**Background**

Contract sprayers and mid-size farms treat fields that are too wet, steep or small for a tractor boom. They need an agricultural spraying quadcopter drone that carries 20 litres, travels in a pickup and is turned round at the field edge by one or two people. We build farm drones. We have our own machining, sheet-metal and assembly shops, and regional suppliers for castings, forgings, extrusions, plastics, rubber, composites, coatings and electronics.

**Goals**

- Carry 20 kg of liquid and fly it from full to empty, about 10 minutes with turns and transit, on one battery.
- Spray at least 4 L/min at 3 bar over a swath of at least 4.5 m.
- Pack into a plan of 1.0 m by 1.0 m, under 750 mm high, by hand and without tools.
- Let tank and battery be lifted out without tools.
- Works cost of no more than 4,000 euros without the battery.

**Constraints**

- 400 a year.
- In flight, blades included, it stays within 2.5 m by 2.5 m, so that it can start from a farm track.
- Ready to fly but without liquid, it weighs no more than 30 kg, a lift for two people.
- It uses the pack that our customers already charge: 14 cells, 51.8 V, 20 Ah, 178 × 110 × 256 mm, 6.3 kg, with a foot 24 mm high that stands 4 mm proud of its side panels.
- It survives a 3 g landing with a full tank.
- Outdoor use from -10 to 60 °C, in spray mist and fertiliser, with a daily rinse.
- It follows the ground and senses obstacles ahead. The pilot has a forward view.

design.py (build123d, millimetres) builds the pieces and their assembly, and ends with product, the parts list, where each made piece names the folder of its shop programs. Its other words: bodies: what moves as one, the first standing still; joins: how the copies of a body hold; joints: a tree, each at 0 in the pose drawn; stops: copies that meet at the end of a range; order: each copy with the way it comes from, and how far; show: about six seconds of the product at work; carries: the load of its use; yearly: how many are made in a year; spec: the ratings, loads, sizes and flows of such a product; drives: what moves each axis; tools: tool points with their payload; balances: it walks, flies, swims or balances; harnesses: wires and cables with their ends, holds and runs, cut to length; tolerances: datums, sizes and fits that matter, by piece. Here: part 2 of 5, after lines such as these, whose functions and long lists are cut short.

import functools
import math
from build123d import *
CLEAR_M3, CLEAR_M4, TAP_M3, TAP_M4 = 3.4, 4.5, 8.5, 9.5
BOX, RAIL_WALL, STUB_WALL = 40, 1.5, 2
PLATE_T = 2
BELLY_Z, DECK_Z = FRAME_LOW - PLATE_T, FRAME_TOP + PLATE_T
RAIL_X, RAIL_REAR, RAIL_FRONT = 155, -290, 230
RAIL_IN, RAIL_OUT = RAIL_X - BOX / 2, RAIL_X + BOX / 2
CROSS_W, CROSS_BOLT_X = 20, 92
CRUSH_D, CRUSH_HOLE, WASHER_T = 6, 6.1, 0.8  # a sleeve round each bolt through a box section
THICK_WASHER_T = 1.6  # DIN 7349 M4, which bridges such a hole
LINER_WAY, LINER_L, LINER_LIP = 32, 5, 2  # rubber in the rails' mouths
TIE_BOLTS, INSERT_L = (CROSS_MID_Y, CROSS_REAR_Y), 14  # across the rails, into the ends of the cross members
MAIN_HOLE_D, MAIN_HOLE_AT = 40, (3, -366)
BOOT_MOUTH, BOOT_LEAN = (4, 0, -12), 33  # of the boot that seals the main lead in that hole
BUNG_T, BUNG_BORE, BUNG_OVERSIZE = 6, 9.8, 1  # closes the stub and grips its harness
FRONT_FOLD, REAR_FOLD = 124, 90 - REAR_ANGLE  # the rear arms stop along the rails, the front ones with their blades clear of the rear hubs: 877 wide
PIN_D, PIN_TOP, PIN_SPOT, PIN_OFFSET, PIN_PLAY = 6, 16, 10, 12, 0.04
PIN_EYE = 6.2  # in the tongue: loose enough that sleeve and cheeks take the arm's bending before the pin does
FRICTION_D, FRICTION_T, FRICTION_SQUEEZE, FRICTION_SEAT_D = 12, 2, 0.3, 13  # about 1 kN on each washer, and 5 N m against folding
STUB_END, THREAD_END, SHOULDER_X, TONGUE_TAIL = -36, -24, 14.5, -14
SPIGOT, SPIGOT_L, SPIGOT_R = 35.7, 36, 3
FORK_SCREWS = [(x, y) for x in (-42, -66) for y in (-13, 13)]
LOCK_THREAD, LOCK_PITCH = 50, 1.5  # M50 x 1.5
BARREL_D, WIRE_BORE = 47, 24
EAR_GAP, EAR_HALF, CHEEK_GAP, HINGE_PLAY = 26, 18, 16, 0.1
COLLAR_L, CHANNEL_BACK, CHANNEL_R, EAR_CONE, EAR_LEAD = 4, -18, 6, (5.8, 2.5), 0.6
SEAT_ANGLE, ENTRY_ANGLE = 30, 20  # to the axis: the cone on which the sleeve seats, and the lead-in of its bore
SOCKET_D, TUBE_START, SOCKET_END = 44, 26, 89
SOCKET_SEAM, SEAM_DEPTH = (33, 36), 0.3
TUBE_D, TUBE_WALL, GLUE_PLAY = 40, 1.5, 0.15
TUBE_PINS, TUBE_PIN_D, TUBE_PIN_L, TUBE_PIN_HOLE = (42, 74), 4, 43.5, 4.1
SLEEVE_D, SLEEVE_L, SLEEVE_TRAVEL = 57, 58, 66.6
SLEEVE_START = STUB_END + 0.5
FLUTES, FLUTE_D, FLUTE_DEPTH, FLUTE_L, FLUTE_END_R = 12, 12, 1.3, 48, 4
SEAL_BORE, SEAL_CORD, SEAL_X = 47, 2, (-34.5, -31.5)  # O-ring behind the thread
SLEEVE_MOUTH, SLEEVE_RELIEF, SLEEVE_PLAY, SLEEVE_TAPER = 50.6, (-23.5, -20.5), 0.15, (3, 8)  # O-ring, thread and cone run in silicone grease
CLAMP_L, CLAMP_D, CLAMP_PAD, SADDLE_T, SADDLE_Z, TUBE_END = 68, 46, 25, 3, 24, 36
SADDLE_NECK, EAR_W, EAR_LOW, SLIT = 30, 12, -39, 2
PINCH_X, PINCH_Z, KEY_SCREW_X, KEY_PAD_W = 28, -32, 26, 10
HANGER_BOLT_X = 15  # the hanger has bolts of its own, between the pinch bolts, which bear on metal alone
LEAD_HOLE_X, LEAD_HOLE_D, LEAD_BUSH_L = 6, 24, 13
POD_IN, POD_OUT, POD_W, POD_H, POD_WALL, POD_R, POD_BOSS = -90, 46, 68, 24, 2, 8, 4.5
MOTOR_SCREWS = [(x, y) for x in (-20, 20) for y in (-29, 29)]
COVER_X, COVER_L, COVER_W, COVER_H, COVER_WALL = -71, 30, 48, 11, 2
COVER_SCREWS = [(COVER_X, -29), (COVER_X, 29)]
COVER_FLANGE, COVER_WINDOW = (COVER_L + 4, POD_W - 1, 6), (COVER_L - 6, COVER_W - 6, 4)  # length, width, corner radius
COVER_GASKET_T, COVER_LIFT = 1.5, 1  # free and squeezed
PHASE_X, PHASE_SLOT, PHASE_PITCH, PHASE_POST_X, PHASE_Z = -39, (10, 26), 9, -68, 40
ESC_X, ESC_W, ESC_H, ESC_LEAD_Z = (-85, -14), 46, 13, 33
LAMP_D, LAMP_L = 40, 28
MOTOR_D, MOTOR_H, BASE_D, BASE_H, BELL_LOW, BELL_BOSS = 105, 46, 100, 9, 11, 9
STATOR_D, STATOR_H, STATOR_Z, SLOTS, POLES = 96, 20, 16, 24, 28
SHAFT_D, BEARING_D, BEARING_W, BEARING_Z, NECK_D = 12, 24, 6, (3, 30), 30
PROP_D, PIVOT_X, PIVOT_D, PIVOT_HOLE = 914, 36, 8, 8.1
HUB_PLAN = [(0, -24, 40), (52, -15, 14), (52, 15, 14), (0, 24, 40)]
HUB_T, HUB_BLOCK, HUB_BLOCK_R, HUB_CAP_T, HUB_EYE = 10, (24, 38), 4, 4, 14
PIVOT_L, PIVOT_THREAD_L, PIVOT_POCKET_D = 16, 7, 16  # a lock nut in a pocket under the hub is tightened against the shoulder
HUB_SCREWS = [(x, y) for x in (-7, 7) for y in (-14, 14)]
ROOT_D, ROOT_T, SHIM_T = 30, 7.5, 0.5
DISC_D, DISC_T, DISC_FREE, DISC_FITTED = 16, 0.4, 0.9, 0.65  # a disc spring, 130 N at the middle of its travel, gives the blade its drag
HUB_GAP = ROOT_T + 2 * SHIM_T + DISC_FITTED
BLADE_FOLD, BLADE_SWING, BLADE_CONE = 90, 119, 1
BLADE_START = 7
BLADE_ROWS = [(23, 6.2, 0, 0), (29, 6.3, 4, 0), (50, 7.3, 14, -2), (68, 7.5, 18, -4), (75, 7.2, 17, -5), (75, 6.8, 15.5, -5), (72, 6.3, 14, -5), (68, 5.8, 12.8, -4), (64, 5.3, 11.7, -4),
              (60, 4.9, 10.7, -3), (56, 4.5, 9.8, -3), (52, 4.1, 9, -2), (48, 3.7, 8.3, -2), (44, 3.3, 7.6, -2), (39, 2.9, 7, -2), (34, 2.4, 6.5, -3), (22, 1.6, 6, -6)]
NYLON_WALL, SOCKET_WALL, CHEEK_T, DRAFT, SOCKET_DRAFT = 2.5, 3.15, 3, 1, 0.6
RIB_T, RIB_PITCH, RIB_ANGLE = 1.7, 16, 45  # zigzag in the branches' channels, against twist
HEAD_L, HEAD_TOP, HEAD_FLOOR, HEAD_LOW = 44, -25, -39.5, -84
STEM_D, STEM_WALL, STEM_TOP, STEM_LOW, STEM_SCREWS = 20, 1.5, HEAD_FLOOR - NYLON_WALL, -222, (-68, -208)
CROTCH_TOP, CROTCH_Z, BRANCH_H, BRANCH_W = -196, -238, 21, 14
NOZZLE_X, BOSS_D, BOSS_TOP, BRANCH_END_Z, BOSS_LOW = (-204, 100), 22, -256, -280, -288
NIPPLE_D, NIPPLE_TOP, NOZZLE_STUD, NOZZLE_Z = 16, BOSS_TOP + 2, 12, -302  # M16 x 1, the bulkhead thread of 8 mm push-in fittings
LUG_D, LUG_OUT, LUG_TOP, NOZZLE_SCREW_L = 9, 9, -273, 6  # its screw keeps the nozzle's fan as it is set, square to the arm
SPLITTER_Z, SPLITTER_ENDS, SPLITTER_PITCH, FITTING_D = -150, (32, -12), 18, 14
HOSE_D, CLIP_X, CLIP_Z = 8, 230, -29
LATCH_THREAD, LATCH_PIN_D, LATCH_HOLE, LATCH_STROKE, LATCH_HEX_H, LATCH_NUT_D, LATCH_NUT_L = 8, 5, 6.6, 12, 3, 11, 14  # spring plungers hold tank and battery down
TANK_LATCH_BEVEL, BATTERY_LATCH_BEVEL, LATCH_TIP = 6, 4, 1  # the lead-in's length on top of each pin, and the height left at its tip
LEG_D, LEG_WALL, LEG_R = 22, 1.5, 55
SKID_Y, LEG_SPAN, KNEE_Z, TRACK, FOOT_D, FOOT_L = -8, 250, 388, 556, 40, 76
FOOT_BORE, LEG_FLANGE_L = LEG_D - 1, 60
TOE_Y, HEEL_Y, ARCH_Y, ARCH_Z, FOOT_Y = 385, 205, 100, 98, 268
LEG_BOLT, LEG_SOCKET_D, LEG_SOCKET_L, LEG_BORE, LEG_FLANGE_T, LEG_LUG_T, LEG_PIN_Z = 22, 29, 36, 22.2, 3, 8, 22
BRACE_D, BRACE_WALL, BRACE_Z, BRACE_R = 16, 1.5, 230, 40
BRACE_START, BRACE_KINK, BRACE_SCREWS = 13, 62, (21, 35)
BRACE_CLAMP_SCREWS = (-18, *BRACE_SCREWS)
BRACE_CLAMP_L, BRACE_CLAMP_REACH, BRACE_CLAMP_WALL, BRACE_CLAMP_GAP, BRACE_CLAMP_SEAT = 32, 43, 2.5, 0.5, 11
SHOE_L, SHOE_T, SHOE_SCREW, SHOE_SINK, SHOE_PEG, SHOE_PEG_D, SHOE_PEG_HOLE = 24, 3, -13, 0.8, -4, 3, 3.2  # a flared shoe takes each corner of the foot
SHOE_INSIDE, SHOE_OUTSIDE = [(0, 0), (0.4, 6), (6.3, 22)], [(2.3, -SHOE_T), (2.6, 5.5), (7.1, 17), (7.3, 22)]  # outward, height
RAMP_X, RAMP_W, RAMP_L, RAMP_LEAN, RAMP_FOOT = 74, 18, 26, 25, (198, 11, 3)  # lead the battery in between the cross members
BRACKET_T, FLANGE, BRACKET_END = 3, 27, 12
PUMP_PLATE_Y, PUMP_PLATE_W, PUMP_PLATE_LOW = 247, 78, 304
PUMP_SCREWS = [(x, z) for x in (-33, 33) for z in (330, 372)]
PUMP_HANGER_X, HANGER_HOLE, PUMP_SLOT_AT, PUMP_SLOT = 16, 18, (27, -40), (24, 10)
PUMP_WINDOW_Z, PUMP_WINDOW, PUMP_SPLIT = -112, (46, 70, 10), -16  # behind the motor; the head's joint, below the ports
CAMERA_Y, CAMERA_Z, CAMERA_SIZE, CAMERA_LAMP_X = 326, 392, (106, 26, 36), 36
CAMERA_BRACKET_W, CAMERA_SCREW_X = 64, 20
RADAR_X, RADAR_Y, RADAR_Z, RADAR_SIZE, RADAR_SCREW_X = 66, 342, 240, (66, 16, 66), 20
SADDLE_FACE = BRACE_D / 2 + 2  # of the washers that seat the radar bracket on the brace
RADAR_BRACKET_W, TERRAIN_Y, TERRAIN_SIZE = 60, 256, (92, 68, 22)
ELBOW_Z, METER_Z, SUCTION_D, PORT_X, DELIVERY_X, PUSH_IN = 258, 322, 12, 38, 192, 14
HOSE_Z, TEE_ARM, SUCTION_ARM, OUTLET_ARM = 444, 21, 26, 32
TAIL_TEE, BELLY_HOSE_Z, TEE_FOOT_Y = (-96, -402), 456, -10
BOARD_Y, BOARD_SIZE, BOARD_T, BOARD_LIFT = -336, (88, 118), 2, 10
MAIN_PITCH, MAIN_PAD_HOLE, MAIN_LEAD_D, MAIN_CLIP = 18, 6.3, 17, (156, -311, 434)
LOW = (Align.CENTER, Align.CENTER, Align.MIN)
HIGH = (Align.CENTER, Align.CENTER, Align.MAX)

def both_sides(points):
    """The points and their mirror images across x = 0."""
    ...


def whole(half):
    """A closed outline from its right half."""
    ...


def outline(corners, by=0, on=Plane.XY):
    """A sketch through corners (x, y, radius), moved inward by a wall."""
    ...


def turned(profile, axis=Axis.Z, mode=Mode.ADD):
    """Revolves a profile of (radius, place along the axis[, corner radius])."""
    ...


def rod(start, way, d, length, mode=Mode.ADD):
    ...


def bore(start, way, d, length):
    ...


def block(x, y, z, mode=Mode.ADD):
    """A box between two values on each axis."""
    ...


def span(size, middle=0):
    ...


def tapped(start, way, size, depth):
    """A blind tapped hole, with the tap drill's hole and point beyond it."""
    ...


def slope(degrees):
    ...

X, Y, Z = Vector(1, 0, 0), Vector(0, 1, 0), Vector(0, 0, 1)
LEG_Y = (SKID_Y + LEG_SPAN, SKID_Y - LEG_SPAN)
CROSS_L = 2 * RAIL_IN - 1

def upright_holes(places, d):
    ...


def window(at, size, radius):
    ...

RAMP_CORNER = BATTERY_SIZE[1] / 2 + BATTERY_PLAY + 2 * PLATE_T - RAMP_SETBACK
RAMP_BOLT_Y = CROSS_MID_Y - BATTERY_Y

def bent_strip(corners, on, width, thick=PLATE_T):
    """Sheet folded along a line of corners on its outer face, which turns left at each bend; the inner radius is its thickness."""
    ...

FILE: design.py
def make_battery_ramp():
    """Two sloping tabs on a strip under the cage bolts; its origin is on the battery's axis."""
    tip = (RAMP_CORNER + RAMP_L * math.sin(math.radians(RAMP_LEAN)), RAMP_L * math.cos(math.radians(RAMP_LEAN)))
    with BuildPart() as ramp:
        with BuildSketch():
            with Locations((0, RAMP_BOLT_Y)):
                RectangleRounded(*RAMP_FOOT)
        extrude(amount=PLATE_T)
        for x in (RAMP_X, -RAMP_X):
            bent_strip([tip, (RAMP_CORNER, 0), (RAMP_BOLT_Y, 0)], Plane.YZ.offset(x), RAMP_W)
        upright_holes(both_sides([(CROSS_BOLT_X, RAMP_BOLT_Y)]), CLEAR_M4)
    return ramp.part


def shoe_flare(rows, mode):
    far = -3 * SHOE_L
    loft([outline([(far, far), (out, far), (out, out, 6 + out), (far, out)], on=Plane.XY.offset(z)) for out, z in rows], ruled=True, mode=mode)


def shoe_room(mode):
    """What the mould forms from above: the battery's corner and the countersunk hole."""
    shoe_flare(SHOE_INSIDE, mode)
    turned([(0, -SHOE_T), (CLEAR_M3 / 2 - 0.05, -SHOE_T), (CLEAR_M3 / 2, -SHOE_SINK - 1.7), (CLEAR_M3 / 2 + 1.7 + SHOE_SINK, 0), (0, 0)], Axis((SHOE_SCREW, SHOE_SCREW, 0), Z), mode)


def make_battery_shoe():
    """Its origin is the corner of the battery's seat."""
    with BuildPart() as shoe:
        shoe_flare(SHOE_OUTSIDE, Mode.ADD)
        loft([outline(whole([(SHOE_L, -SHOE_L), (SHOE_L, SHOE_L)]), -z * slope(2 * DRAFT), Plane.XY.offset(z)) for z in (-SHOE_L, SHOE_L)], ruled=True, mode=Mode.INTERSECT)
        shoe_room(Mode.SUBTRACT)
        with Locations((SHOE_PEG, SHOE_PEG, -SHOE_T)):
            Cone(SHOE_PEG_D / 2 - 0.1, SHOE_PEG_D / 2, PLATE_T, align=HIGH)
    return shoe.part


# ================================================================ brackets: origin on the outer corner of the bend
def make_pump_bracket():
    with BuildPart() as bracket:
        bent_strip([(FLANGE, 0), (0, 0), (0, PUMP_PLATE_LOW - BELLY_Z)], Plane.YZ, PUMP_PLATE_W, BRACKET_T)
        upright_holes(both_sides([(PUMP_HANGER_X, HANGER_HOLE)]), CLEAR_M4)
        with BuildSketch(Plane.XZ):
            with Locations(*[(x, z - BELLY_Z) for x, z in PUMP_SCREWS]):
                Circle(CLEAR_M3 / 2)
            with Locations(*both_sides([PUMP_SLOT_AT])):
                SlotOverall(*PUMP_SLOT, rotation=90)
            with Locations((0, PUMP_WINDOW_Z)):
                RectangleRounded(*PUMP_WINDOW)
        extrude(amount=-BRACKET_T, mode=Mode.SUBTRACT)
    return bracket.part


def make_camera_bracket():
    with BuildPart() as bracket:
        bent_strip([(FLANGE, 0), (0, 0), (0, CAMERA_Z - BRACKET_END - BELLY_Z)], Plane.YZ, CAMERA_BRACKET_W, BRACKET_T)
        upright_holes(both_sides([(CAMERA_SCREW_X, HANGER_HOLE)]), CLEAR_M4)
        for x in (-CAMERA_SCREW_X, CAMERA_SCREW_X):
            bore((x, 0, CAMERA_Z - BELLY_Z), Y, CLEAR_M3, BRACKET_T)
    return bracket.part


def make_radar_bracket():
    with BuildPart() as bracket:
        bent_strip([(TERRAIN_Y - BRACKET_END - RADAR_Y, 0), (0, 0), (0, RADAR_Z + BRACKET_END - RADAR_SHELF)], Plane.YZ, RADAR_BRACKET_W, BRACKET_T)
        upright_holes(both_sides([(RADAR_SCREW_X, BRACE_Y - RADAR_Y)]), CLEAR_M4)
        upright_holes(both_sides([(RADAR_SCREW_X, TERRAIN_Y - RADAR_Y)]), CLEAR_M3)
        for x in (-RADAR_SCREW_X, RADAR_SCREW_X):
            bore((x, 0, RADAR_Z - RADAR_SHELF), -Y, CLEAR_M3, BRACKET_T)
    return bracket.part


# ================================================================ landing gear
LEG_TOP, SPLAY = BELLY_Z - LEG_FLANGE_T, TRACK / 2 - RAIL_X
ARCH_X = SPLAY * (KNEE_Z - ARCH_Z) / (KNEE_Z - FOOT_D / 2)
SKID_HALF = [(0, LEG_SPAN, LEG_TOP), (0, LEG_SPAN, KNEE_Z), (SPLAY, TOE_Y, FOOT_D / 2), (SPLAY, HEEL_Y, FOOT_D / 2), (ARCH_X, ARCH_Y, ARCH_Z)]
SKID_PATH = SKID_HALF + [(x, -y, z) for x, y, z in reversed(SKID_HALF)]
STRUT = (Vector(SKID_HALF[2]) - Vector(SKID_HALF[1])).normalized()  # down the right front leg
BRACE_END = Vector(RAIL_X, LEG_Y[0], KNEE_Z) + STRUT * ((BRACE_Z - KNEE_Z) / STRUT.Z)
BRACE_IN = Vector(STRUT.Z, 0, -STRUT.X).normalized()  # square to the leg
BRACE_Y, BRACE_LOW = BRACE_END.Y, (BRACE_END + BRACE_IN * BRACE_KINK).Z
BRACE_PATH = [(side * p.X, 0, p.Z) for side, along in ((1, BRACE_START), (1, BRACE_KINK), (-1, BRACE_KINK), (-1, BRACE_START)) for p in [BRACE_END + BRACE_IN * along]]
BRACE_TEES = [Plane((side * BRACE_END.X, BRACE_Y, BRACE_Z), x_dir=(side * BRACE_IN.X, 0, BRACE_IN.Z), z_dir=(side * n.X, n.Y, n.Z)) for side in (1, -1) for n in [STRUT.cross(BRACE_IN)]]
RADAR_SHELF = BRACE_LOW - SADDLE_FACE - BRACKET_T


def bent_tube(path, radius, d, wall):
    with BuildLine(mode=Mode.PRIVATE) as line:
        FilletPolyline(*path, radius=radius)
    with BuildSketch(Plane(path[0], z_dir=Vector(path[1]) - Vector(path[0])), mode=Mode.PRIVATE) as section:
        Circle(d / 2)
        Circle(d / 2 - wall, mode=Mode.SUBTRACT)
    sweep(section.sketch, line.wire())


def make_skid():
    with BuildPart() as skid:
        bent_tube(SKID_PATH, LEG_R, LEG_D, LEG_WALL)
        for y in (-LEG_SPAN, LEG_SPAN):
            bore((-LEG_D, y, BELLY_Z - LEG_PIN_Z), X, CLEAR_M4, 2 * LEG_D)
    return skid.part


def make_leg_socket():
    """z = 0 is the face under the belly plate."""
    with BuildPart() as socket:
        with BuildSketch():
            SlotOverall(LEG_FLANGE_L, LEG_SOCKET_D)
        extrude(amount=-LEG_LUG_T)
        Cylinder(LEG_SOCKET_D / 2 - 0.5, LEG_SOCKET_L, align=HIGH)
        turned([(0, LEG_FLANGE_T), (LEG_BORE / 2, LEG_FLANGE_T), (LEG_BORE / 2, LEG_SOCKET_L - 0.5), (LEG_BORE / 2 + 0.5, LEG_SOCKET_L), (0, LEG_SOCKET_L)], -Axis.Z, Mode.SUBTRACT)
        upright_holes(both_sides([(LEG_BOLT, 0)]), 4)
        bore((0, -LEG_SOCKET_D, -LEG_PIN_Z), Y, CLEAR_M4, 2 * LEG_SOCKET_D)
    return socket.part


def make_foot_sleeve():
    return make_ring(FOOT_D, FOOT_BORE, FOOT_L)


def make_brace():
    with BuildPart() as brace:
        bent_tube(BRACE_PATH, BRACE_R, BRACE_D, BRACE_WALL)
        for tee in BRACE_TEES:
            for along in BRACE_SCREWS:
                bore(tee.from_local_coords((along, 0, -BRACE_D)) - Y * BRACE_Y, tee.z_dir, CLEAR_M4, 2 * BRACE_D)
        for x in (-RADAR_SCREW_X, RADAR_SCREW_X):
            bore((RADAR_X + x, 0, BRACE_LOW - BRACE_D), Z, CLEAR_M4, 2 * BRACE_D)
    return brace.part


def brace_clamp_room(mode):
    rod((0, -BRACE_CLAMP_L, 0), Y, LEG_D, 2 * BRACE_CLAMP_L, mode)
    rod((0, 0, 0), X, BRACE_D, BRACE_CLAMP_REACH + 10, mode)


def brace_clamp_ends(mode):
    with BuildSketch(Plane.XY.offset(BRACE_CLAMP_GAP), mode=Mode.PRIVATE) as plan:
        Rectangle(2 * BRACE_CLAMP_REACH, BRACE_CLAMP_L)
    extrude(plan.sketch, LEG_D, taper=3, mode=mode)


def make_brace_clamp():
    """Half of a tee: the leg lies along y, the brace along x."""
    with BuildPart() as clamp:
        rod((0, -BRACE_CLAMP_L, 0), Y, LEG_D + 2 * BRACE_CLAMP_WALL, 2 * BRACE_CLAMP_L)
        rod((0, 0, 0), X, BRACE_D + 2 * BRACE_CLAMP_WALL, BRACE_CLAMP_REACH + 5)
        with Locations(*[(x, 0) for x in BRACE_CLAMP_SCREWS]):
            Cone(5, 4.5, BRACE_CLAMP_SEAT, align=LOW)
        with BuildSketch():  # web to the outer boss
            Rectangle(-BRACE_CLAMP_SCREWS[0], 4, align=(Align.MAX, Align.CENTER))
        extrude(amount=BRACE_CLAMP_SEAT - 1, taper=3)
        brace_clamp_ends(Mode.INTERSECT)
        brace_clamp_room(Mode.SUBTRACT)
        with Locations(*[(x, 0) for x in BRACE_CLAMP_SCREWS]):
            Cone(CLEAR_M4 / 2 - 0.1, CLEAR_M4 / 2 + 0.1, BRACE_CLAMP_SEAT, align=LOW, mode=Mode.SUBTRACT)
    return clamp.part


# ================================================================ fold hinge: x along the arm from the knuckle, folding toward +y
def on_seat(d):
    """Where the cone behind the tongue's collar has this diameter."""
    return d / 2, SHOULDER_X + COLLAR_L + (BARREL_D - d) / 2 / slope(SEAT_ANGLE)


FORK_START = STUB_END - SPIGOT_L
FORK_PROFILE = [(LOCK_THREAD / 2, FORK_START), (LOCK_THREAD / 2, SEAL_X[0]), (SEAL_BORE / 2, SEAL_X[0]), (SEAL_BORE / 2, SEAL_X[1]), (LOCK_THREAD / 2, SEAL_X[1]), (LOCK_THREAD / 2, THREAD_END - 1),
                (LOCK_THREAD / 2 - 1, THREAD_END), (BARREL_D / 2, THREAD_END), (BARREL_D / 2, SHOULDER_X - EAR_CONE[1]), (BARREL_D / 2 - EAR_CONE[0], SHOULDER_X)]
COLLAR_X, SOCKET_BORE = SHOULDER_X + COLLAR_L, TUBE_D + GLUE_PLAY
TONGUE_OUTSIDE = [(BARREL_D / 2, TONGUE_TAIL), (BARREL_D / 2, COLLAR_X), on_seat(SOCKET_D), (SOCKET_D / 2, SOCKET_END - 0.5), (SOCKET_D / 2 - 0.5, SOCKET_END)]
TONGUE_INSIDE = [(SOCKET_BORE / 2 + 0.5, SOCKET_END), (SOCKET_BORE / 2, SOCKET_END - 0.5), (SOCKET_BORE / 2, TUBE_START), (WIRE_BORE / 2, TUBE_START)]
SLEEVE_END = SLEEVE_START + SLEEVE_L
SLEEVE_OUTSIDE = [(SLEEVE_D / 2 - 1, SLEEVE_START), (SLEEVE_D / 2, SLEEVE_START + 1), (SLEEVE_D / 2, SLEEVE_END - SLEEVE_TAPER[1]), (SLEEVE_D / 2 - SLEEVE_TAPER[0], SLEEVE_END)]
SLEEVE_BORE, SLEEVE_LIP = BARREL_D + SLEEVE_PLAY, SOCKET_D + 0.5
FLUTE_R = SLEEVE_D / 2 + FLUTE_D / 2 - FLUTE_DEPTH
SLEEVE_BARREL = [(SLEEVE_MOUTH / 2, SLEEVE_RELIEF[1]), (SLEEVE_BORE / 2, SLEEVE_RELIEF[1] + (SLEEVE_MOUTH - SLEEVE_BORE) / 2 / slope(ENTRY_ANGLE)), on_seat(SLEEVE_BORE), on_seat(SLEEVE_LIP)]
PIN_R = (PIN_D - PIN_PLAY) / 2
PIN_PROFILE = [(PIN_R - 0.3, PIN_TOP), (PIN_R, PIN_TOP - 0.5), (PIN_R, 0.5 - PIN_TOP), (PIN_R - 0.3, -PIN_TOP)]
FRICTION_Z = EAR_GAP / 2 - FRICTION_T + FRICTION_SQUEEZE  # the washers' seats in the cheeks


def slot_floor(fold):
    """Where the fork's slot ends: the cone of the folded tongue stops on its edge."""
    turn, cone, edge = math.radians(fold), math.radians(fold - SEAT_ANGLE), BARREL_D / 2 - PIN_OFFSET
    x, y = COLLAR_X * math.cos(turn) - edge * math.sin(turn), COLLAR_X * math.sin(turn) + edge * math.cos(turn)
    return x + (edge - y) / math.tan(cone)


def hinge_fork(fold):
    floor = slot_floor(fold)
    with BuildPart() as fork:
        turned([(WIRE_BORE / 2, FORK_START), *FORK_PROFILE, (WIRE_BORE / 2, SHOULDER_X)], Axis.X)
        with BuildSketch(Plane.YZ.offset(FORK_START)):  # square spigot
            Circle(LOCK_THREAD)
            RectangleRounded(SPIGOT, SPIGOT, SPIGOT_R, mode=Mode.SUBTRACT)
        extrude(amount=SPIGOT_L, mode=Mode.SUBTRACT)
        block((floor, BARREL_D), span(2 * BARREL_D), span(EAR_GAP), Mode.SUBTRACT)
        extrude(outline([(SHOULDER_X - EAR_LEAD - EAR_GAP / 2, 0), *[(SHOULDER_X, z) for z in span(EAR_GAP + 2 * EAR_LEAD)]], on=Plane.XZ), BARREL_D, both=True, mode=Mode.SUBTRACT)  # lead-in for the friction washers
        upright_holes([(0, PIN_OFFSET)], PIN_D)
        for side in (1, -1):
            block((floor, BARREL_D), (side * EAR_HALF, side * BARREL_D), span(2 * BARREL_D), Mode.SUBTRACT)  # the ears' edges
            bore((0, PIN_OFFSET, side * PIN_TOP), Z * side, PIN_SPOT, 10)
            for x, y in FORK_SCREWS:
                tapped((x, y, side * SPIGOT / 2), -Z * side, 4, TAP_M4)
    return fork.part


def make_front_hinge_fork():
    return hinge_fork(FRONT_FOLD)


def make_rear_hinge_fork():
    return hinge_fork(REAR_FOLD)


def make_hinge_tongue():
    with BuildPart() as tongue:
        turned([(0, TONGUE_TAIL), *TONGUE_OUTSIDE, *TONGUE_INSIDE, (WIRE_BORE / 2, SHOULDER_X - 1), (0, SHOULDER_X - 1)], Axis.X)
        with BuildSketch(Plane.YZ.offset(TONGUE_TAIL)):  # two cheeks and a back: the wires leave by the open side
            Circle(BARREL_D)
            with Locations((EAR_HALF, 0)):
                Rectangle(BARREL_D, EAR_GAP - HINGE_PLAY, align=(Align.MAX, Align.CENTER), mode=Mode.SUBTRACT)
            with Locations((CHANNEL_BACK, 0)):
                RectangleRounded(BARREL_D, CHEEK_GAP, CHANNEL_R, align=(Align.MIN, Align.CENTER))
        extrude(amount=SHOULDER_X - TONGUE_TAIL, mode=Mode.SUBTRACT)
        upright_holes([(0, PIN_OFFSET)], PIN_EYE)
        for side in (1, -1):
            bore((0, PIN_OFFSET, side * FRICTION_Z), Z * side, FRICTION_SEAT_D, FRICTION_T)
        turned([(SOCKET_D / 2 - SEAM_DEPTH, x) for x in SOCKET_SEAM] + [(SOCKET_D, x) for x in reversed(SOCKET_SEAM)], Axis.X, Mode.SUBTRACT)
        for x in TUBE_PINS:
            bore((x, -SOCKET_D, 0), Y, TUBE_PIN_HOLE, 2 * SOCKET_D)
    return tongue.part


def make_hinge_pin():
    """It passes through both ears, and a screw is tightened into each end."""
    with BuildPart() as pin:
        turned([(0, PIN_TOP), *PIN_PROFILE, (0, -PIN_TOP)])
        for end in (1, -1):
            tapped(Z * end * PIN_TOP, -Z * end, 4, TAP_M4)
    return pin.part


def make_tube_pin():
    with BuildPart() as pin:
        Cylinder(TUBE_PIN_D / 2, TUBE_PIN_L)
    return pin.part


def make_lock_sleeve():
    inside = [(SLEEVE_LIP / 2, SLEEVE_END), *reversed(SLEEVE_BARREL), (SLEEVE_MOUTH / 2, SLEEVE_RELIEF[0]),
              (LOCK_THREAD / 2, SLEEVE_RELIEF[0]), (LOCK_THREAD / 2, SEAL_X[1]), (SLEEVE_MOUTH / 2, SEAL_X[1]), (SLEEVE_MOUTH / 2, SLEEVE_START + 1), (SLEEVE_MOUTH / 2 + 0.5, SLEEVE_START)]
    with BuildPart() as sleeve:
        turned(SLEEVE_OUTSIDE + inside, Axis.X)
        for k in range(FLUTES):
            at = Vector(SLEEVE_END - FLUTE_L, FLUTE_R, 0).rotate(Axis.X, (k + 0.5) * 360 / FLUTES)
            turned([(0, 0), (FLUTE_D / 2, 0, FLUTE_END_R), (FLUTE_D / 2, SLEEVE_L), (0, SLEEVE_L)], Axis(at, X), Mode.SUBTRACT)
    return sleeve.part


# ================================================================ motor pod: origin on the arm's axis, under the rotor
def clamp_section(bore_d=TUBE_D):
    """The extruded profile: a ring with pinch ears below, a saddle above, and a pad on each side for the key screws."""
    with BuildSketch(mode=Mode.PRIVATE) as section:
        Circle(CLAMP_D / 2)
        RectangleRounded(2 * CLAMP_PAD, KEY_PAD_W, 1)
        with Locations((0, SADDLE_Z)):
            Rectangle(POD_W, SADDLE_T, align=(Align.CENTER, Align.MAX))
            Rectangle(SADDLE_NECK, SADDLE_Z, align=(Align.CENTER, Align.MAX))
        Rectangle(EAR_W, -EAR_LOW, align=(Align.CENTER, Align.MAX))
        Circle(bore_d / 2, mode=Mode.SUBTRACT)
    return section.sketch.face()


def make_motor_clamp():
    with BuildPart() as clamp:
        extrude(Plane.YZ * clamp_section(), CLAMP_L / 2, both=True)
        block(span(CLAMP_L), span(SLIT), (EAR_LOW, 0), Mode.SUBTRACT)
        upright_holes(MOTOR_SCREWS, CLEAR_M4)
        bore((LEAD_HOLE_X, 0, 0), Z, LEAD_HOLE_D, CLAMP_D)
        for side in (1, -1):
            for x in (PINCH_X, HANGER_BOLT_X):
                bore((side * x, -EAR_W, PINCH_Z), Y, CLEAR_M4, 2 * EAR_W)
            bore((side * KEY_SCREW_X, -CLAMP_D, 0), Y, 4, 2 * CLAMP_D)
    return clamp.part


POD_PLAN = [(x, y, POD_R) for x, y in ((POD_IN, -POD_W / 2), (POD_OUT, -POD_W / 2), (POD_OUT, POD_W / 2), (POD_IN, POD_W / 2))]


def pod_pocket():
    """The room for the motor controller, round the screw bosses."""
    with BuildSketch(mode=Mode.PRIVATE) as pocket:
        add(outline(POD_PLAN, POD_WALL))
        with Locations(*[(x, y + math.copysign(10, y)) for x, y in MOTOR_SCREWS + COVER_SCREWS]):
            RectangleRounded(2 * POD_BOSS, 20 + 2 * POD_BOSS, 3, mode=Mode.SUBTRACT)
        fillet([v for v in pocket.vertices() if abs(v.Y) > POD_W / 2 - POD_WALL - 0.1 and POD_IN + POD_R + 1 < v.X < POD_OUT - POD_R - 1], 4.4)
    return pocket.sketch.face()


def make_controller_housing():
    with BuildPart() as housing:
        extrude(outline(POD_PLAN), POD_H)
        extrude(Pos(0, 0, POD_WALL) * pod_pocket(), POD_H, dir=Z, mode=Mode.SUBTRACT)
        upright_holes(MOTOR_SCREWS, CLEAR_M4)
        upright_holes([(LEAD_HOLE_X, 0)], LEAD_HOLE_D)
        for x, y in COVER_SCREWS:
            tapped((x, y, POD_H), -Z, 3, TAP_M3)
    return housing.part


def make_housing_lid():
    with BuildPart() as lid:
        extrude(outline(POD_PLAN), PLATE_T)
        upright_holes(MOTOR_SCREWS, CLEAR_M4)
        upright_holes(COVER_SCREWS, CLEAR_M3)
        window((PHASE_X, 0), PHASE_SLOT, 4)  # phase leads
        window((COVER_X, 0), COVER_WINDOW[:2], COVER_WINDOW[2])  # over the capacitors and the phase posts
    return lid.part


def cover_box(wall, mode=Mode.ADD):
    with BuildSketch(mode=Mode.PRIVATE) as plan:
        RectangleRounded(COVER_L - 2 * wall, COVER_W - 2 * wall, 5 - wall)
    extrude(plan.sketch, COVER_H - wall, taper=5, mode=mode)


def make_capacitor_cover():
    with BuildPart() as cover:
        cover_box(0)
        fillet(cover.edges().group_by(Axis.Z)[-1], 2)
        with BuildSketch():
            RectangleRounded(*COVER_FLANGE)
        extrude(amount=COVER_WALL, taper=3)
        cover_box(COVER_WALL, Mode.SUBTRACT)
        upright_holes([(0, y) for _, y in COVER_SCREWS], CLEAR_M3)
    return cover.part


def make_cover_gasket():
    with BuildPart() as gasket:
        with BuildSketch():
            RectangleRounded(COVER_FLANGE[0], POD_W, COVER_FLANGE[2])
            RectangleRounded(*COVER_WINDOW, mode=Mode.SUBTRACT)
        extrude(amount=COVER_GASKET_T)
        upright_holes([(0, y) for _, y in COVER_SCREWS], CLEAR_M3)
    return gasket.part


# ================================================================ propeller hub
PIVOTS = both_sides([(PIVOT_X, 0)])
PIVOT_SEAT = HUB_T + HUB_GAP + HUB_CAP_T - PIVOT_L  # level with the end of the shoulder


def make_hub():
    with BuildPart() as hub:
        extrude(outline(whole(HUB_PLAN)), HUB_T)
        with BuildSketch():
            RectangleRounded(*HUB_BLOCK, HUB_BLOCK_R)
        extrude(amount=HUB_T + HUB_GAP)
        upright_holes([(0, 0)], HUB_EYE)  # on the bell's pilot
        upright_holes(HUB_SCREWS, CLEAR_M4)
        upright_holes(PIVOTS, PIVOT_D)
        for x, y in PIVOTS:
            bore((x, y, 0), Z, PIVOT_POCKET_D, PIVOT_SEAT)
    return hub.part


def make_hub_cap():
    with BuildPart() as cap:
        extrude(outline(whole(HUB_PLAN)), HUB_CAP_T)
        upright_holes([(0, 0)], HUB_EYE)
        upright_holes(HUB_SCREWS, CLEAR_M4)
        upright_holes(PIVOTS, PIVOT_HOLE)
    return cap.part


# ================================================================ nozzle hanger: origin as for the motor pod
STEM_SEAT = STEM_D / 2 + 0.1  # radius at the floor of a socket
STEM_BOSS = STEM_SEAT + SOCKET_WALL  # outer radius at its screw
FORK_PARTING = [(NOZZLE_X[0] - 60, BRANCH_END_Z), (NOZZLE_X[0] + 10, BRANCH_END_Z), (-14, CROTCH_Z), (14, CROTCH_Z), (NOZZLE_X[1] - 10, BRANCH_END_Z), (NOZZLE_X[1] + 60, BRANCH_END_Z)]


def socket_radius(z, screw, toward):
    """A socket's outside, which narrows by its draft toward its mouth (up: 1, down: -1)."""
    return STEM_BOSS - toward * (z - screw) * slope(SOCKET_DRAFT)


def head_moulding():
    mouth = STEM_SEAT + (STEM_TOP - HEAD_LOW) * slope(SOCKET_DRAFT)
    with BuildPart(mode=Mode.PRIVATE) as head:
        turned([(0, HEAD_FLOOR), (socket_radius(HEAD_FLOOR, STEM_SCREWS[0], -1), HEAD_FLOOR), (socket_radius(HEAD_LOW, STEM_SCREWS[0], -1), HEAD_LOW), (mouth, HEAD_LOW), (STEM_SEAT, STEM_TOP), (0, STEM_TOP)])
        with BuildSketch(Plane.XY.offset(STEM_TOP)):
            Rectangle(HEAD_L, EAR_W + 2 * CHEEK_T)
        extrude(amount=NYLON_WALL)
        with BuildSketch(Plane.XY.offset(HEAD_FLOOR)):
            with GridLocations(0, EAR_W + CHEEK_T, 1, 2):
                Rectangle(HEAD_L, CHEEK_T)
        extrude(amount=HEAD_TOP - HEAD_FLOOR, taper=SOCKET_DRAFT)
    return head.part


def make_hanger_head():
    with BuildPart() as head:
        add(head_moulding())
        for x in (-HANGER_BOLT_X, HANGER_BOLT_X):
            bore((x, -EAR_W, PINCH_Z), Y, CLEAR_M4, 2 * EAR_W)
        bore((0, -STEM_D, STEM_SCREWS[0]), Y, CLEAR_M4, 2 * STEM_D)
    return head.part


def make_hanger_stem():
    with BuildPart() as stem:
        rod(Z * STEM_LOW, Z, STEM_D, STEM_TOP - STEM_LOW)
        bore(Z * STEM_LOW, Z, STEM_D - 2 * STEM_WALL, STEM_TOP - STEM_LOW)
        for z in STEM_SCREWS:
            bore((0, -STEM_D, z), Y, CLEAR_M4, 2 * STEM_D)
        bore((0, -STEM_D, SPLITTER_Z), Y, CLEAR_M3, 2 * STEM_D)
    return stem.part


def under_fork(mode):
    """All that lies below the branches' lower edges."""
    extrude(outline([*FORK_PARTING, (FORK_PARTING[-1][0], -400), (FORK_PARTING[0][0], -400)], on=Plane.XZ), 100, both=True, mode=mode)


def branch(x, wall):
    """A branch from the stem to the nozzle at x, round on top; with a wall, the ribbed channel under it."""
    side = math.copysign(1, x)
    low = lambda at: CROTCH_Z + (BRANCH_END_Z - CROTCH_Z) * (abs(at) - 14) / (abs(x) - 24)
    half = BRANCH_W / 2
    with BuildPart(mode=Mode.PRIVATE) as arm:
        loft([outline([(half + 0.3, low(at) - 10), (half - 0.6, low(at) + BRANCH_H, 6), (0.6 - half, low(at) + BRANCH_H, 6), (-half - 0.3, low(at) - 10)], wall, Plane.YZ.offset(at)) for at in (side * 5, x)], ruled=True)
        if wall:
            extrude(outline([(side * 12, -300), (x - side * (BOSS_D / 2 - 0.5), -300), (x - side * (BOSS_D / 2 + 2.5), -190), (side * 15, -190)], on=Plane.XZ), BRANCH_W, both=True, mode=Mode.INTERSECT)
            for k, at in enumerate(range(26, abs(x) - 20, RIB_PITCH)):
                with BuildSketch(Plane((side * at, 0, low(at) + BRANCH_H + 3))):
                    Rectangle(1.5 * BRANCH_W, RIB_T, rotation=RIB_ANGLE * (-1) ** k)
                extrude(amount=-BRANCH_H - 17, taper=SOCKET_DRAFT, mode=Mode.SUBTRACT)
    return arm.part


def fork_rooms(mode):
    """What the mould's core forms from below."""
    for x in NOZZLE_X:
        add(branch(x, NYLON_WALL), mode=mode)
        turned([(0, BOSS_LOW), (NIPPLE_D / 2 - 0.6, BOSS_LOW), (NIPPLE_D / 2 - 1, BOSS_TOP), (0, BOSS_TOP)], Axis((x, 0, 0), Z), mode)
    turned([(0, STEM_LOW - NYLON_WALL), (STEM_SEAT, STEM_LOW - NYLON_WALL), (STEM_SEAT + 0.5, CROTCH_Z - 1), (0, CROTCH_Z - 1)], mode=mode)


def fork_moulding():
    with BuildPart(mode=Mode.PRIVATE) as fork:
        turned([(0, CROTCH_TOP), (socket_radius(CROTCH_TOP, STEM_SCREWS[1], 1), CROTCH_TOP), (socket_radius(CROTCH_Z, STEM_SCREWS[1], 1), CROTCH_Z), (0, CROTCH_Z)])
        for x in NOZZLE_X:
            add(branch(x, 0))
        under_fork(Mode.SUBTRACT)
        for x in NOZZLE_X:
            turned([(0, BOSS_LOW), (BOSS_D / 2 - 0.3, BOSS_LOW), (BOSS_D / 2, BRANCH_END_Z), (BOSS_D / 2 - 0.4, BOSS_TOP), (0, BOSS_TOP)], Axis((x, 0, 0), Z))
            turned([(0, BOSS_LOW), (LUG_D / 2 - 0.2, BOSS_LOW), (LUG_D / 2, BRANCH_END_Z), (LUG_D / 2 - 0.2, LUG_TOP), (0, LUG_TOP)], Axis((x + math.copysign(LUG_OUT, x), 0, 0), Z))
        turned([(0, STEM_LOW), (STEM_SEAT, STEM_LOW), (STEM_SEAT + (CROTCH_TOP - STEM_LOW) * slope(SOCKET_DRAFT), CROTCH_TOP), (0, CROTCH_TOP)], mode=Mode.SUBTRACT)
        fork_rooms(Mode.SUBTRACT)
    return fork.part


def make_hanger_fork():
    with BuildPart() as fork:
        add(fork_moulding())
        for x in NOZZLE_X:
            bore((x, 0, BOSS_LOW), Z, NIPPLE_D, BOSS_TOP - BOSS_LOW + 5)  # M16 x 1
            bore((x, 0, BRANCH_END_Z), X * x, 3, BOSS_D)
        bore((0, -STEM_D, STEM_SCREWS[1]), Y, CLEAR_M4, 2 * STEM_D)
    return fork.part


# ================================================================ bought: standard parts
def hexagon(across, on, height, mode=Mode.ADD):
    with BuildSketch(on, mode=Mode.PRIVATE) as section:
        RegularPolygon(across / 2, 6, major_radius=False)
    extrude(section.sketch, height, mode=mode)


def make_cap_screw(size, length):  # ISO 4762
    head, key = {3: (5.5, 2.5), 4: (7, 3)}[size]
    with BuildPart() as screw:
        turned([(0, -length), (size / 2, -length), (size / 2, 0), (head / 2, 0), (head / 2, size), (0, size)])
        hexagon(key, Plane.XY.offset(size / 2), size, Mode.SUBTRACT)
    return screw.part


def make_button_screw(size, length):  # ISO 7380
    head, high, key = {3: (5.7, 1.65, 2), 4: (7.6, 2.2, 2.5)}[size]
    with BuildPart() as screw:
        turned([(0, -length), (size / 2, -length), (size / 2, 0), (head / 2, 0), (head / 2, 0.4), (size / 2, high), (0, high)])
        hexagon(key, Plane.XY.offset(0.7), high, Mode.SUBTRACT)
    return screw.part


def make_countersunk_screw(length):  # ISO 10642 M3
    with BuildPart() as screw:
        turned([(0, -length), (1.5, -length), (1.5, -1.86), (3.36, 0), (0, 0)])
        hexagon(2, Plane.XY, -1.3, Mode.SUBTRACT)
    return screw.part


def make_lock_nut(size):  # ISO 10511; M6 is the lower DIN 985
    across, flats, high = {3: (5.5, 2.4, 4), 4: (7, 3.2, 5), 6: (10, 4, 6)}[size]
    with BuildPart() as nut:
        hexagon(across, Plane.XY, flats)
        Cylinder(across / 2 - 0.3, high, align=LOW)
        upright_holes([(0, 0)], size)
    return nut.part


def make_ring(outside, inside, high):
    with BuildPart() as ring:
        with BuildSketch():
            Circle(outside / 2)
            Circle(inside / 2, mode=Mode.SUBTRACT)
        extrude(amount=high)
    return ring.part


def make_washer():  # ISO 7089 M4
    return make_ring(9, 4.3, WASHER_T)


def make_thick_washer():  # DIN 7349 M4
    return make_ring(12, 4.3, THICK_WASHER_T)


def make_saddle_washer():
    """Its origin is on the tube's axis, which lies along x."""
    with BuildPart() as washer:
        rod(Z * SADDLE_FACE, -Z, 16, 5.5)
        bore(-X * BRACE_D, X, BRACE_D, 2 * BRACE_D)
        upright_holes([(0, 0)], CLEAR_M4)
    return washer.part


def make_o_ring(inside, cord):
    with BuildPart() as ring:
        Torus((inside + cord) / 2, cord / 2)
    return ring.part


def make_grommet(hole, way):
    r, lip = hole / 2, hole / 2 + 2
    with BuildPart() as grommet:
        turned([(way / 2, -2), (lip - 1, -2), (lip, 0), (r, 0), (r, PLATE_T), (lip, PLATE_T), (lip - 1, PLATE_T + 2), (way / 2, PLATE_T + 2)])
    return grommet.part


BOOT = Plane(BOOT_MOUTH, x_dir=Y, z_dir=Z.rotate(Axis.Y, -BOOT_LEAN))


def make_main_grommet():
    r, way = MAIN_HOLE_D / 2, MAIN_LEAD_D / 2 + 0.3
    ends = Plane((0, 0, -2), x_dir=Y, z_dir=Z), BOOT
    with BuildPart() as boot:
        for radii, mode in (((r, way + 2.5), Mode.ADD), ((r - 3, way), Mode.SUBTRACT)):
            loft([Face(Wire.make_circle(radius, on)) for radius, on in zip(radii, ends)], ruled=True, mode=mode)
        add(make_grommet(MAIN_HOLE_D, MAIN_HOLE_D - 5))
    return boot.part


def make_lead_bush():
    """It lines the hole through housing, clamp and tube; z = 0 is the housing's floor."""
    r = LEAD_HOLE_D / 2 + 0.15
    with BuildPart() as bush:
        turned([(r - 2, 1, 1.8), (r + 1.5, 1), (r + 1.5, 0), (r, 0), (r, 1 - LEAD_BUSH_L), (r - 0.7, -LEAD_BUSH_L), (r - 2, -LEAD_BUSH_L, 1)])
    return bush.part


def make_rail_liner():
    """z = 0 is the rail's end."""
    with BuildPart() as liner:
        case((BOX - 0.4, BOX - 0.4, LINER_LIP), 2)
        case((*[BOX - 2 * RAIL_WALL + 0.6] * 2, LINER_L), 1, -LINER_L)
        window((0, 0), (LINER_WAY, LINER_WAY), 3)
        fillet(liner.faces().sort_by(Axis.Z)[-1].inner_wires()[0].edges(), 2)
    return liner.part

def make_tube_insert():
    """z = 0 is the face of its flange, which fills the gap to the rail."""
    wide, high = CROSS_W - 2 * RAIL_WALL, BOX - 2 * RAIL_WALL
    with BuildPart() as insert:
        case((BOX, CROSS_W, -(RAIL_IN - CROSS_L / 2)), 1)
        case((high, wide, INSERT_L), 1, -INSERT_L)
        for side in (1, -1):
            block((side * 6, side * (high / 2 - 2)), span(wide - 4), (-INSERT_L, -2.5), Mode.SUBTRACT)
        upright_holes([(0, 0)], 4)
    return insert.part


def make_pad(size):
    with BuildPart() as pad:
        Box(*size)
    return pad.part


def make_latch_body(length):
    """z = 0 is its seat; the spring inside pushes the pin out. In a rail, its guide tube keeps the pin off the leads."""
    with BuildPart() as body:
        rod((0, 0, 0), -Z, LATCH_HOLE - 0.1, length)
        rod((0, 0, 0), -Z, LATCH_THREAD, LATCH_NUT_L)
        hexagon(11, Plane.XY, LATCH_HEX_H)
        upright_holes([(0, 0)], LATCH_PIN_D + 0.06)
        bore(-Z * LATCH_STROKE, Z, LATCH_PIN_D + 1.1, LATCH_STROKE + 2)
    return body.part


def make_latch_pin(reach, bevel):
    """x points up. What is lowered onto the bevel pushes the pin back; its straight underside holds it down."""
    r, knob = LATCH_PIN_D / 2, LATCH_HEX_H
    with BuildPart() as pin:
        turned([(0, -reach), (r, -reach, 0.5), (r, knob), (4, knob), (3.5, knob + 4, 1), (6, knob + 6, 0.5), (6, knob + 9, 1.5), (0, knob + 9)])
        rod(-Z * LATCH_STROKE, Z, LATCH_PIN_D + 1, 2)
        split(bisect_by=Plane((LATCH_TIP - r, 0, -reach), z_dir=(-bevel, 0, LATCH_PIN_D - LATCH_TIP)))
    return pin.part


def make_stub_bung():
    with BuildPart() as bung:
        with BuildSketch(Plane.YZ):
            RectangleRounded(*[BOX - 2 * STUB_WALL + BUNG_OVERSIZE] * 2, 1)
            Circle(BUNG_BORE / 2, mode=Mode.SUBTRACT)
        extrude(amount=BUNG_T)
    return bung.part


def make_board_standoff():
    with BuildPart() as standoff:
        hexagon(5.5, Plane.XY, BOARD_LIFT)
        upright_holes([(0, 0)], 3)
    return standoff.part


def make_arm_tube(reach):
    """Rolled carbon tube, cut and drilled by its maker."""
    with BuildPart() as tube:
        rod(X * TUBE_START, X, TUBE_D, reach + TUBE_END - TUBE_START)
        bore(X * TUBE_START, X, TUBE_D - 2 * TUBE_WALL, reach + TUBE_END)
        for x, d in [(x, TUBE_PIN_HOLE) for x in TUBE_PINS] + [(reach - KEY_SCREW_X, 4.2), (reach + KEY_SCREW_X, 4.2)]:
            bore((x, -TUBE_D, 0), Y, d, 2 * TUBE_D)
        bore(X * (reach + LEAD_HOLE_X), Z, LEAD_HOLE_D, TUBE_D)
    return tube.part


# ================================================================ bought: rotor drive
def make_motor_base():
    low, top = BEARING_Z[0] + BEARING_W, BEARING_Z[1] + BEARING_W
    with BuildPart() as base:
        turned([(BEARING_D / 2, 0), (BASE_D / 2 - 4, 0), (BASE_D / 2, 4), (BASE_D / 2, BASE_H), (NECK_D / 2 + 2, BASE_H), (NECK_D / 2 + 2, STATOR_Z), (NECK_D / 2, STATOR_Z), (NECK_D / 2, top),
                (BEARING_D / 2, top), (BEARING_D / 2, BEARING_Z[1]), (BEARING_D / 2 - 2, BEARING_Z[1]), (BEARING_D / 2 - 2, low), (BEARING_D / 2, low)])
        with Locations((0, 0, BASE_H)):
            with PolarLocations(BASE_D / 2, 30):  # cooling fins
                Box(8, 5, 8, mode=Mode.SUBTRACT)
        upright_holes(MOTOR_SCREWS, 4)
        window((PHASE_X, 0), (PHASE_SLOT[0] - 2, PHASE_SLOT[1] - 4), 3)
    return base.part


def stator_teeth(mode):
    with Locations((0, 0, STATOR_Z)):
        with PolarLocations(39, SLOTS):
            Box(17, 3.6, STATOR_H, align=LOW, mode=mode)


def make_motor_stator():
    with BuildPart() as stator:
        with BuildSketch(Plane.XY.offset(STATOR_Z)):
            Circle(STATOR_D / 2)
            Circle(STATOR_D / 2 - 1.8, mode=Mode.SUBTRACT)
            with PolarLocations(STATOR_D / 2, SLOTS, 180 / SLOTS):
                Rectangle(6, 2.5, mode=Mode.SUBTRACT)
            Circle(32)
            Circle(NECK_D / 2, mode=Mode.SUBTRACT)
            with PolarLocations(23, 8):
                Circle(5, mode=Mode.SUBTRACT)
        extrude(amount=STATOR_H)
        stator_teeth(Mode.ADD)
    return stator.part


def make_motor_winding():
    with BuildPart() as winding:
        with Locations((0, 0, STATOR_Z + STATOR_H / 2)):
            with PolarLocations(39, SLOTS):
                Box(12, 8, STATOR_H + 6)
        turned([(35, STATOR_Z - 5), (43, STATOR_Z - 5), (43, STATOR_Z - 2), (35, STATOR_Z - 2)])  # the phases' links
        stator_teeth(Mode.SUBTRACT)
    return winding.part


GLAND_FACE = Plane((PHASE_X - 1, 0, -6), z_dir=(-1, 0, -1))  # where the phase leads leave it


def make_phase_gland():
    """Moulded round the motor's leads; it plugs the slot in the housing's lid."""
    with BuildPart() as gland:
        for grow, radius, height in (((-2, -4), 3, STATOR_Z - 5), ((1.6, 1.6), 4.8, -10)):
            with BuildSketch(Plane((PHASE_X, 0, 0))):
                RectangleRounded(PHASE_SLOT[0] + grow[0], PHASE_SLOT[1] + grow[1], radius)
            extrude(amount=height)
        split(bisect_by=GLAND_FACE, keep=Keep.BOTTOM)
    return gland.part


def make_motor_bell():
    r, top, web = MOTOR_D / 2, BEARING_Z[1] + BEARING_W, MOTOR_H - BELL_BOSS
    with BuildPart() as bell:
        turned([(0, 1), (8, 1), (8, BEARING_Z[0]), (SHAFT_D / 2, BEARING_Z[0]), (SHAFT_D / 2, top), (8, top), (8, web), (21, web), (21, MOTOR_H - 3), (r - 6, MOTOR_H - 4), (r - 1.8, MOTOR_H - 7), (r - 1.8, BELL_LOW),
                (r, BELL_LOW), (r, MOTOR_H - 10), (r - 0.6, MOTOR_H - 9.4), (r, MOTOR_H - 8.8), (r, MOTOR_H - 4), (r - 3, MOTOR_H - 1), (26, MOTOR_H), (HUB_EYE / 2 - 0.03, MOTOR_H),
                (HUB_EYE / 2 - 0.03, MOTOR_H + 4), (HUB_EYE / 2 - 1, MOTOR_H + 5), (0, MOTOR_H + 5)])
        with Locations((0, 0, STATOR_Z + STATOR_H / 2)):
            with PolarLocations(STATOR_D / 2 + 0.5 + 1.25, POLES):  # magnets
                Box(2.5, 8.5, STATOR_H + 2)
        for x, y in HUB_SCREWS:
            bore((x, y, web), Z, 4, BELL_BOSS)
    return bell.part


def make_motor_controller():
    """Potted on its heat spreader: six transistors, three capacitors, three phase posts, which an iron reaches through the lid's window, and the block where the leads leave."""
    with BuildPart() as controller:
        block(ESC_X, span(ESC_W), (0, 5))
        block((ESC_X[1] - 8, ESC_X[1]), span(ESC_W - 6), (0, ESC_H))
        for y in (-PHASE_PITCH, 0, PHASE_PITCH):
            block((PHASE_POST_X - 2, PHASE_POST_X), span(5.5, y), (0, 17))
        with Locations((PHASE_X - 2, 0, 5)):
            with GridLocations(22, 14, 2, 3):
                Box(10, 10, 2.5, align=LOW)
        with Locations((COVER_X - 6.5, 0, 5)):
            with GridLocations(0, 14, 1, 3):
                Cylinder(5, 25, align=LOW)
    return controller.part


def make_arm_lamp():
    with BuildPart() as lamp:
        plug = TUBE_D / 2 - TUBE_WALL - 0.05
        turned([(0, -6), (plug, -6), (plug, 0), (LAMP_D / 2, 0), (LAMP_D / 2, LAMP_L, 14), (0, LAMP_L)], Axis.X)
        extrude(outline([(2, -10), (2, -40, 3), (14, -40, 5), (18, -10)], on=Plane.XZ), 8, both=True)
    return lamp.part


def blade_section(along, chord, thick, pitch, sweep_back, spin):
    """An aerofoil, its leading edge toward +y on a rotor that turns counter-clockwise."""
    shape = [(-0.5, 0.04), (-0.2, 0.36), (0.15, 0.55), (0.42, 0.36), (0.5, 0), (0.42, -0.3), (0.15, -0.45), (-0.2, -0.3), (-0.5, -0.06)]
    points = [Vector(0, spin * u * chord, v * thick).rotate(Axis.X, spin * pitch) + Vector(along, spin * sweep_back, along * slope(BLADE_CONE)) for u, v in shape]
    with BuildLine(mode=Mode.PRIVATE) as section:
        add(Edge.make_spline(points, parameters=[0, 3, 6.5, 9.2, 10.2, 11.2, 13.9, 17.4, 20.4]))
        Line(points[-1], points[0])
    return Face(section.wire())


def make_blade(spin):
    step = (PROP_D / 2 - PIVOT_X - BLADE_START) / (len(BLADE_ROWS) - 1)
    with BuildPart() as blade:
        loft([blade_section(BLADE_START + k * step, *row, spin) for k, row in enumerate(BLADE_ROWS)])
        Cylinder(ROOT_D / 2, ROOT_T)
        upright_holes([(0, 0)], PIVOT_D + 0.05)
    return blade.part


def make_disc_spring():
    """At its free height, so that it stands into the hub cap that presses it."""
    inner, outer = PIVOT_D / 2 + 0.1, DISC_D / 2
    with BuildPart() as spring:
        turned([(outer, 0), (outer, DISC_T), (inner, DISC_FREE), (inner, DISC_FREE - DISC_T)])
    return spring.part


def make_blade_bolt():
    """z = 0 is the underside of its head."""
    tip = -PIVOT_L - PIVOT_THREAD_L
    with BuildPart() as bolt:
        turned([(0, tip), (3, tip), (3, -PIVOT_L), (PIVOT_D / 2 - 0.015, -PIVOT_L), (PIVOT_D / 2 - 0.015, 0), (6.5, 0), (6.5, 3, 1), (0, 3)])
        hexagon(4, Plane.XY, 3, Mode.SUBTRACT)
    return bolt.part


# ================================================================ bought: spray system
def push_in(legs):
    """A fitting's legs (start, way, length, hose diameter; a negative one is a plug-in stem), with the passage through them."""
    for start, way, length, d in legs:
        if d > 0:
            turned([(0, 0), (d / 2 + 2.4, 0), (d / 2 + 2.4, length - 11), (d / 2 + 3, length - 10), (d / 2 + 3, length - 3), (d / 2 + 1.2, length - 3), (d / 2 + 1.2, length - 1.5), (d / 2 + 2.6, length - 1.5), (d / 2 + 2.6, length), (0, length)], Axis(start, way))
        else:
            rod(start, way, -d, length)
    for k, (start, way, length, d) in enumerate(legs):
        bore(Vector(start) - way * 2, way, abs(d) * 0.66 - 0.2 * k, length + 2)
        if d > 0:
            bore(Vector(start) + way * length, -way, d + 0.1 * (d == HOSE_D), PUSH_IN)


def make_fitting(*legs):
    with BuildPart() as fitting:
        size = max(abs(d) + 6 * (d > 0) for _, _, d in legs)
        Box(size, size, size)
        fillet(fitting.edges(), 3)
        push_in([((0, 0, 0), *leg) for leg in legs])
    return fitting.part


def make_tail_tee():
    with BuildPart() as tee:
        add(make_fitting((X, TEE_ARM, HOSE_D), (-X, TEE_ARM, HOSE_D), (Y, TEE_ARM, HOSE_D)))
        foot = (0, TEE_FOOT_Y, BELLY_Z - BELLY_HOSE_Z)
        rod(foot, -Z, 8, 12)
        bore(foot, -Z, 3, 9)
    return tee.part


def make_splitter():
    """Y piece; its origin is its mounting hole."""
    top, low = SPLITTER_ENDS
    with BuildPart() as splitter:
        extrude(outline(whole([(3, -4), (14, 6, 3), (14, 14, 4)]), on=Plane.XZ), FITTING_D / 2 + 0.5, both=True)
        push_in([(Z * 10, Z, top - 10, HOSE_D)] + [(Vector(x, 0, 9), -Z, 9 - low, HOSE_D) for x in span(SPLITTER_PITCH)])
        bore((-SPLITTER_PITCH / 2, 0, 9), X, 4, SPLITTER_PITCH)
        bore(-Y * FITTING_D, Y, 3.2, 2 * FITTING_D)
    return splitter.part


def make_nozzle_nipple():
    """A bulkhead push-in fitting: collet and O-ring lie inside its thread, and its release ring passes through the tapped boss."""
    r, ring, top = NIPPLE_D / 2, HOSE_D / 2 + 2.6, NIPPLE_TOP
    with BuildPart() as nipple:
        turned([(0, NOZZLE_Z - 8), (NOZZLE_STUD / 2, NOZZLE_Z - 8), (NOZZLE_STUD / 2, BOSS_LOW), (r, BOSS_LOW), (r, top - 3), (ring - 1.4, top - 3), (ring - 1.4, top - 1.5), (ring, top - 1.5), (ring, top), (0, top)])
        hexagon(18, Plane.XY.offset(BOSS_LOW), -8)
        bore(Z * top, -Z, HOSE_D + 0.1, PUSH_IN)
        bore(Z * top, -Z, 6, 100)
    return nipple.part


def make_nozzle_body():
    """z = 0 is its top; the anti-drip valve points along x."""
    with BuildPart() as body:
        turned([(0, 0), (9, 0, 1), (9, -10), (11, -12), (11, -32), (9.5, -34), (9.5, -48), (0, -48)])
        turned([(0, 0), (9.5, 0), (9.5, 14), (14, 14, 1), (14, 28, 2), (9, 32), (8, 38, 2), (0, 38)], Axis(Z * -19, X))
        for k in range(8):
            bore(Vector(14, 15, 0).rotate(Axis.X, 45 * k + 22.5) - Z * 19, X, 5, 20)
        bore((0, 0, 0), -Z, NOZZLE_STUD, 8)
        bore((0, 0, 0), -Z, 5, 50)
    return body.part


def make_nozzle_cap():
    with BuildPart() as cap:
        turned([(9.5, -40), (14, -40), (14, -54, 2), (7, -57), (5, -65, 3), (0.6, -65), (0.6, -62), (2.5, -60), (2.5, -48), (9.5, -48)])
        with Locations((0, 0, -46.5)):
            with PolarLocations(15, 2, 90):
                Box(7, 3, 12)
        block(span(1.4), span(20), (-70, -63.5), Mode.SUBTRACT)  # the fan's slit
    return cap.part
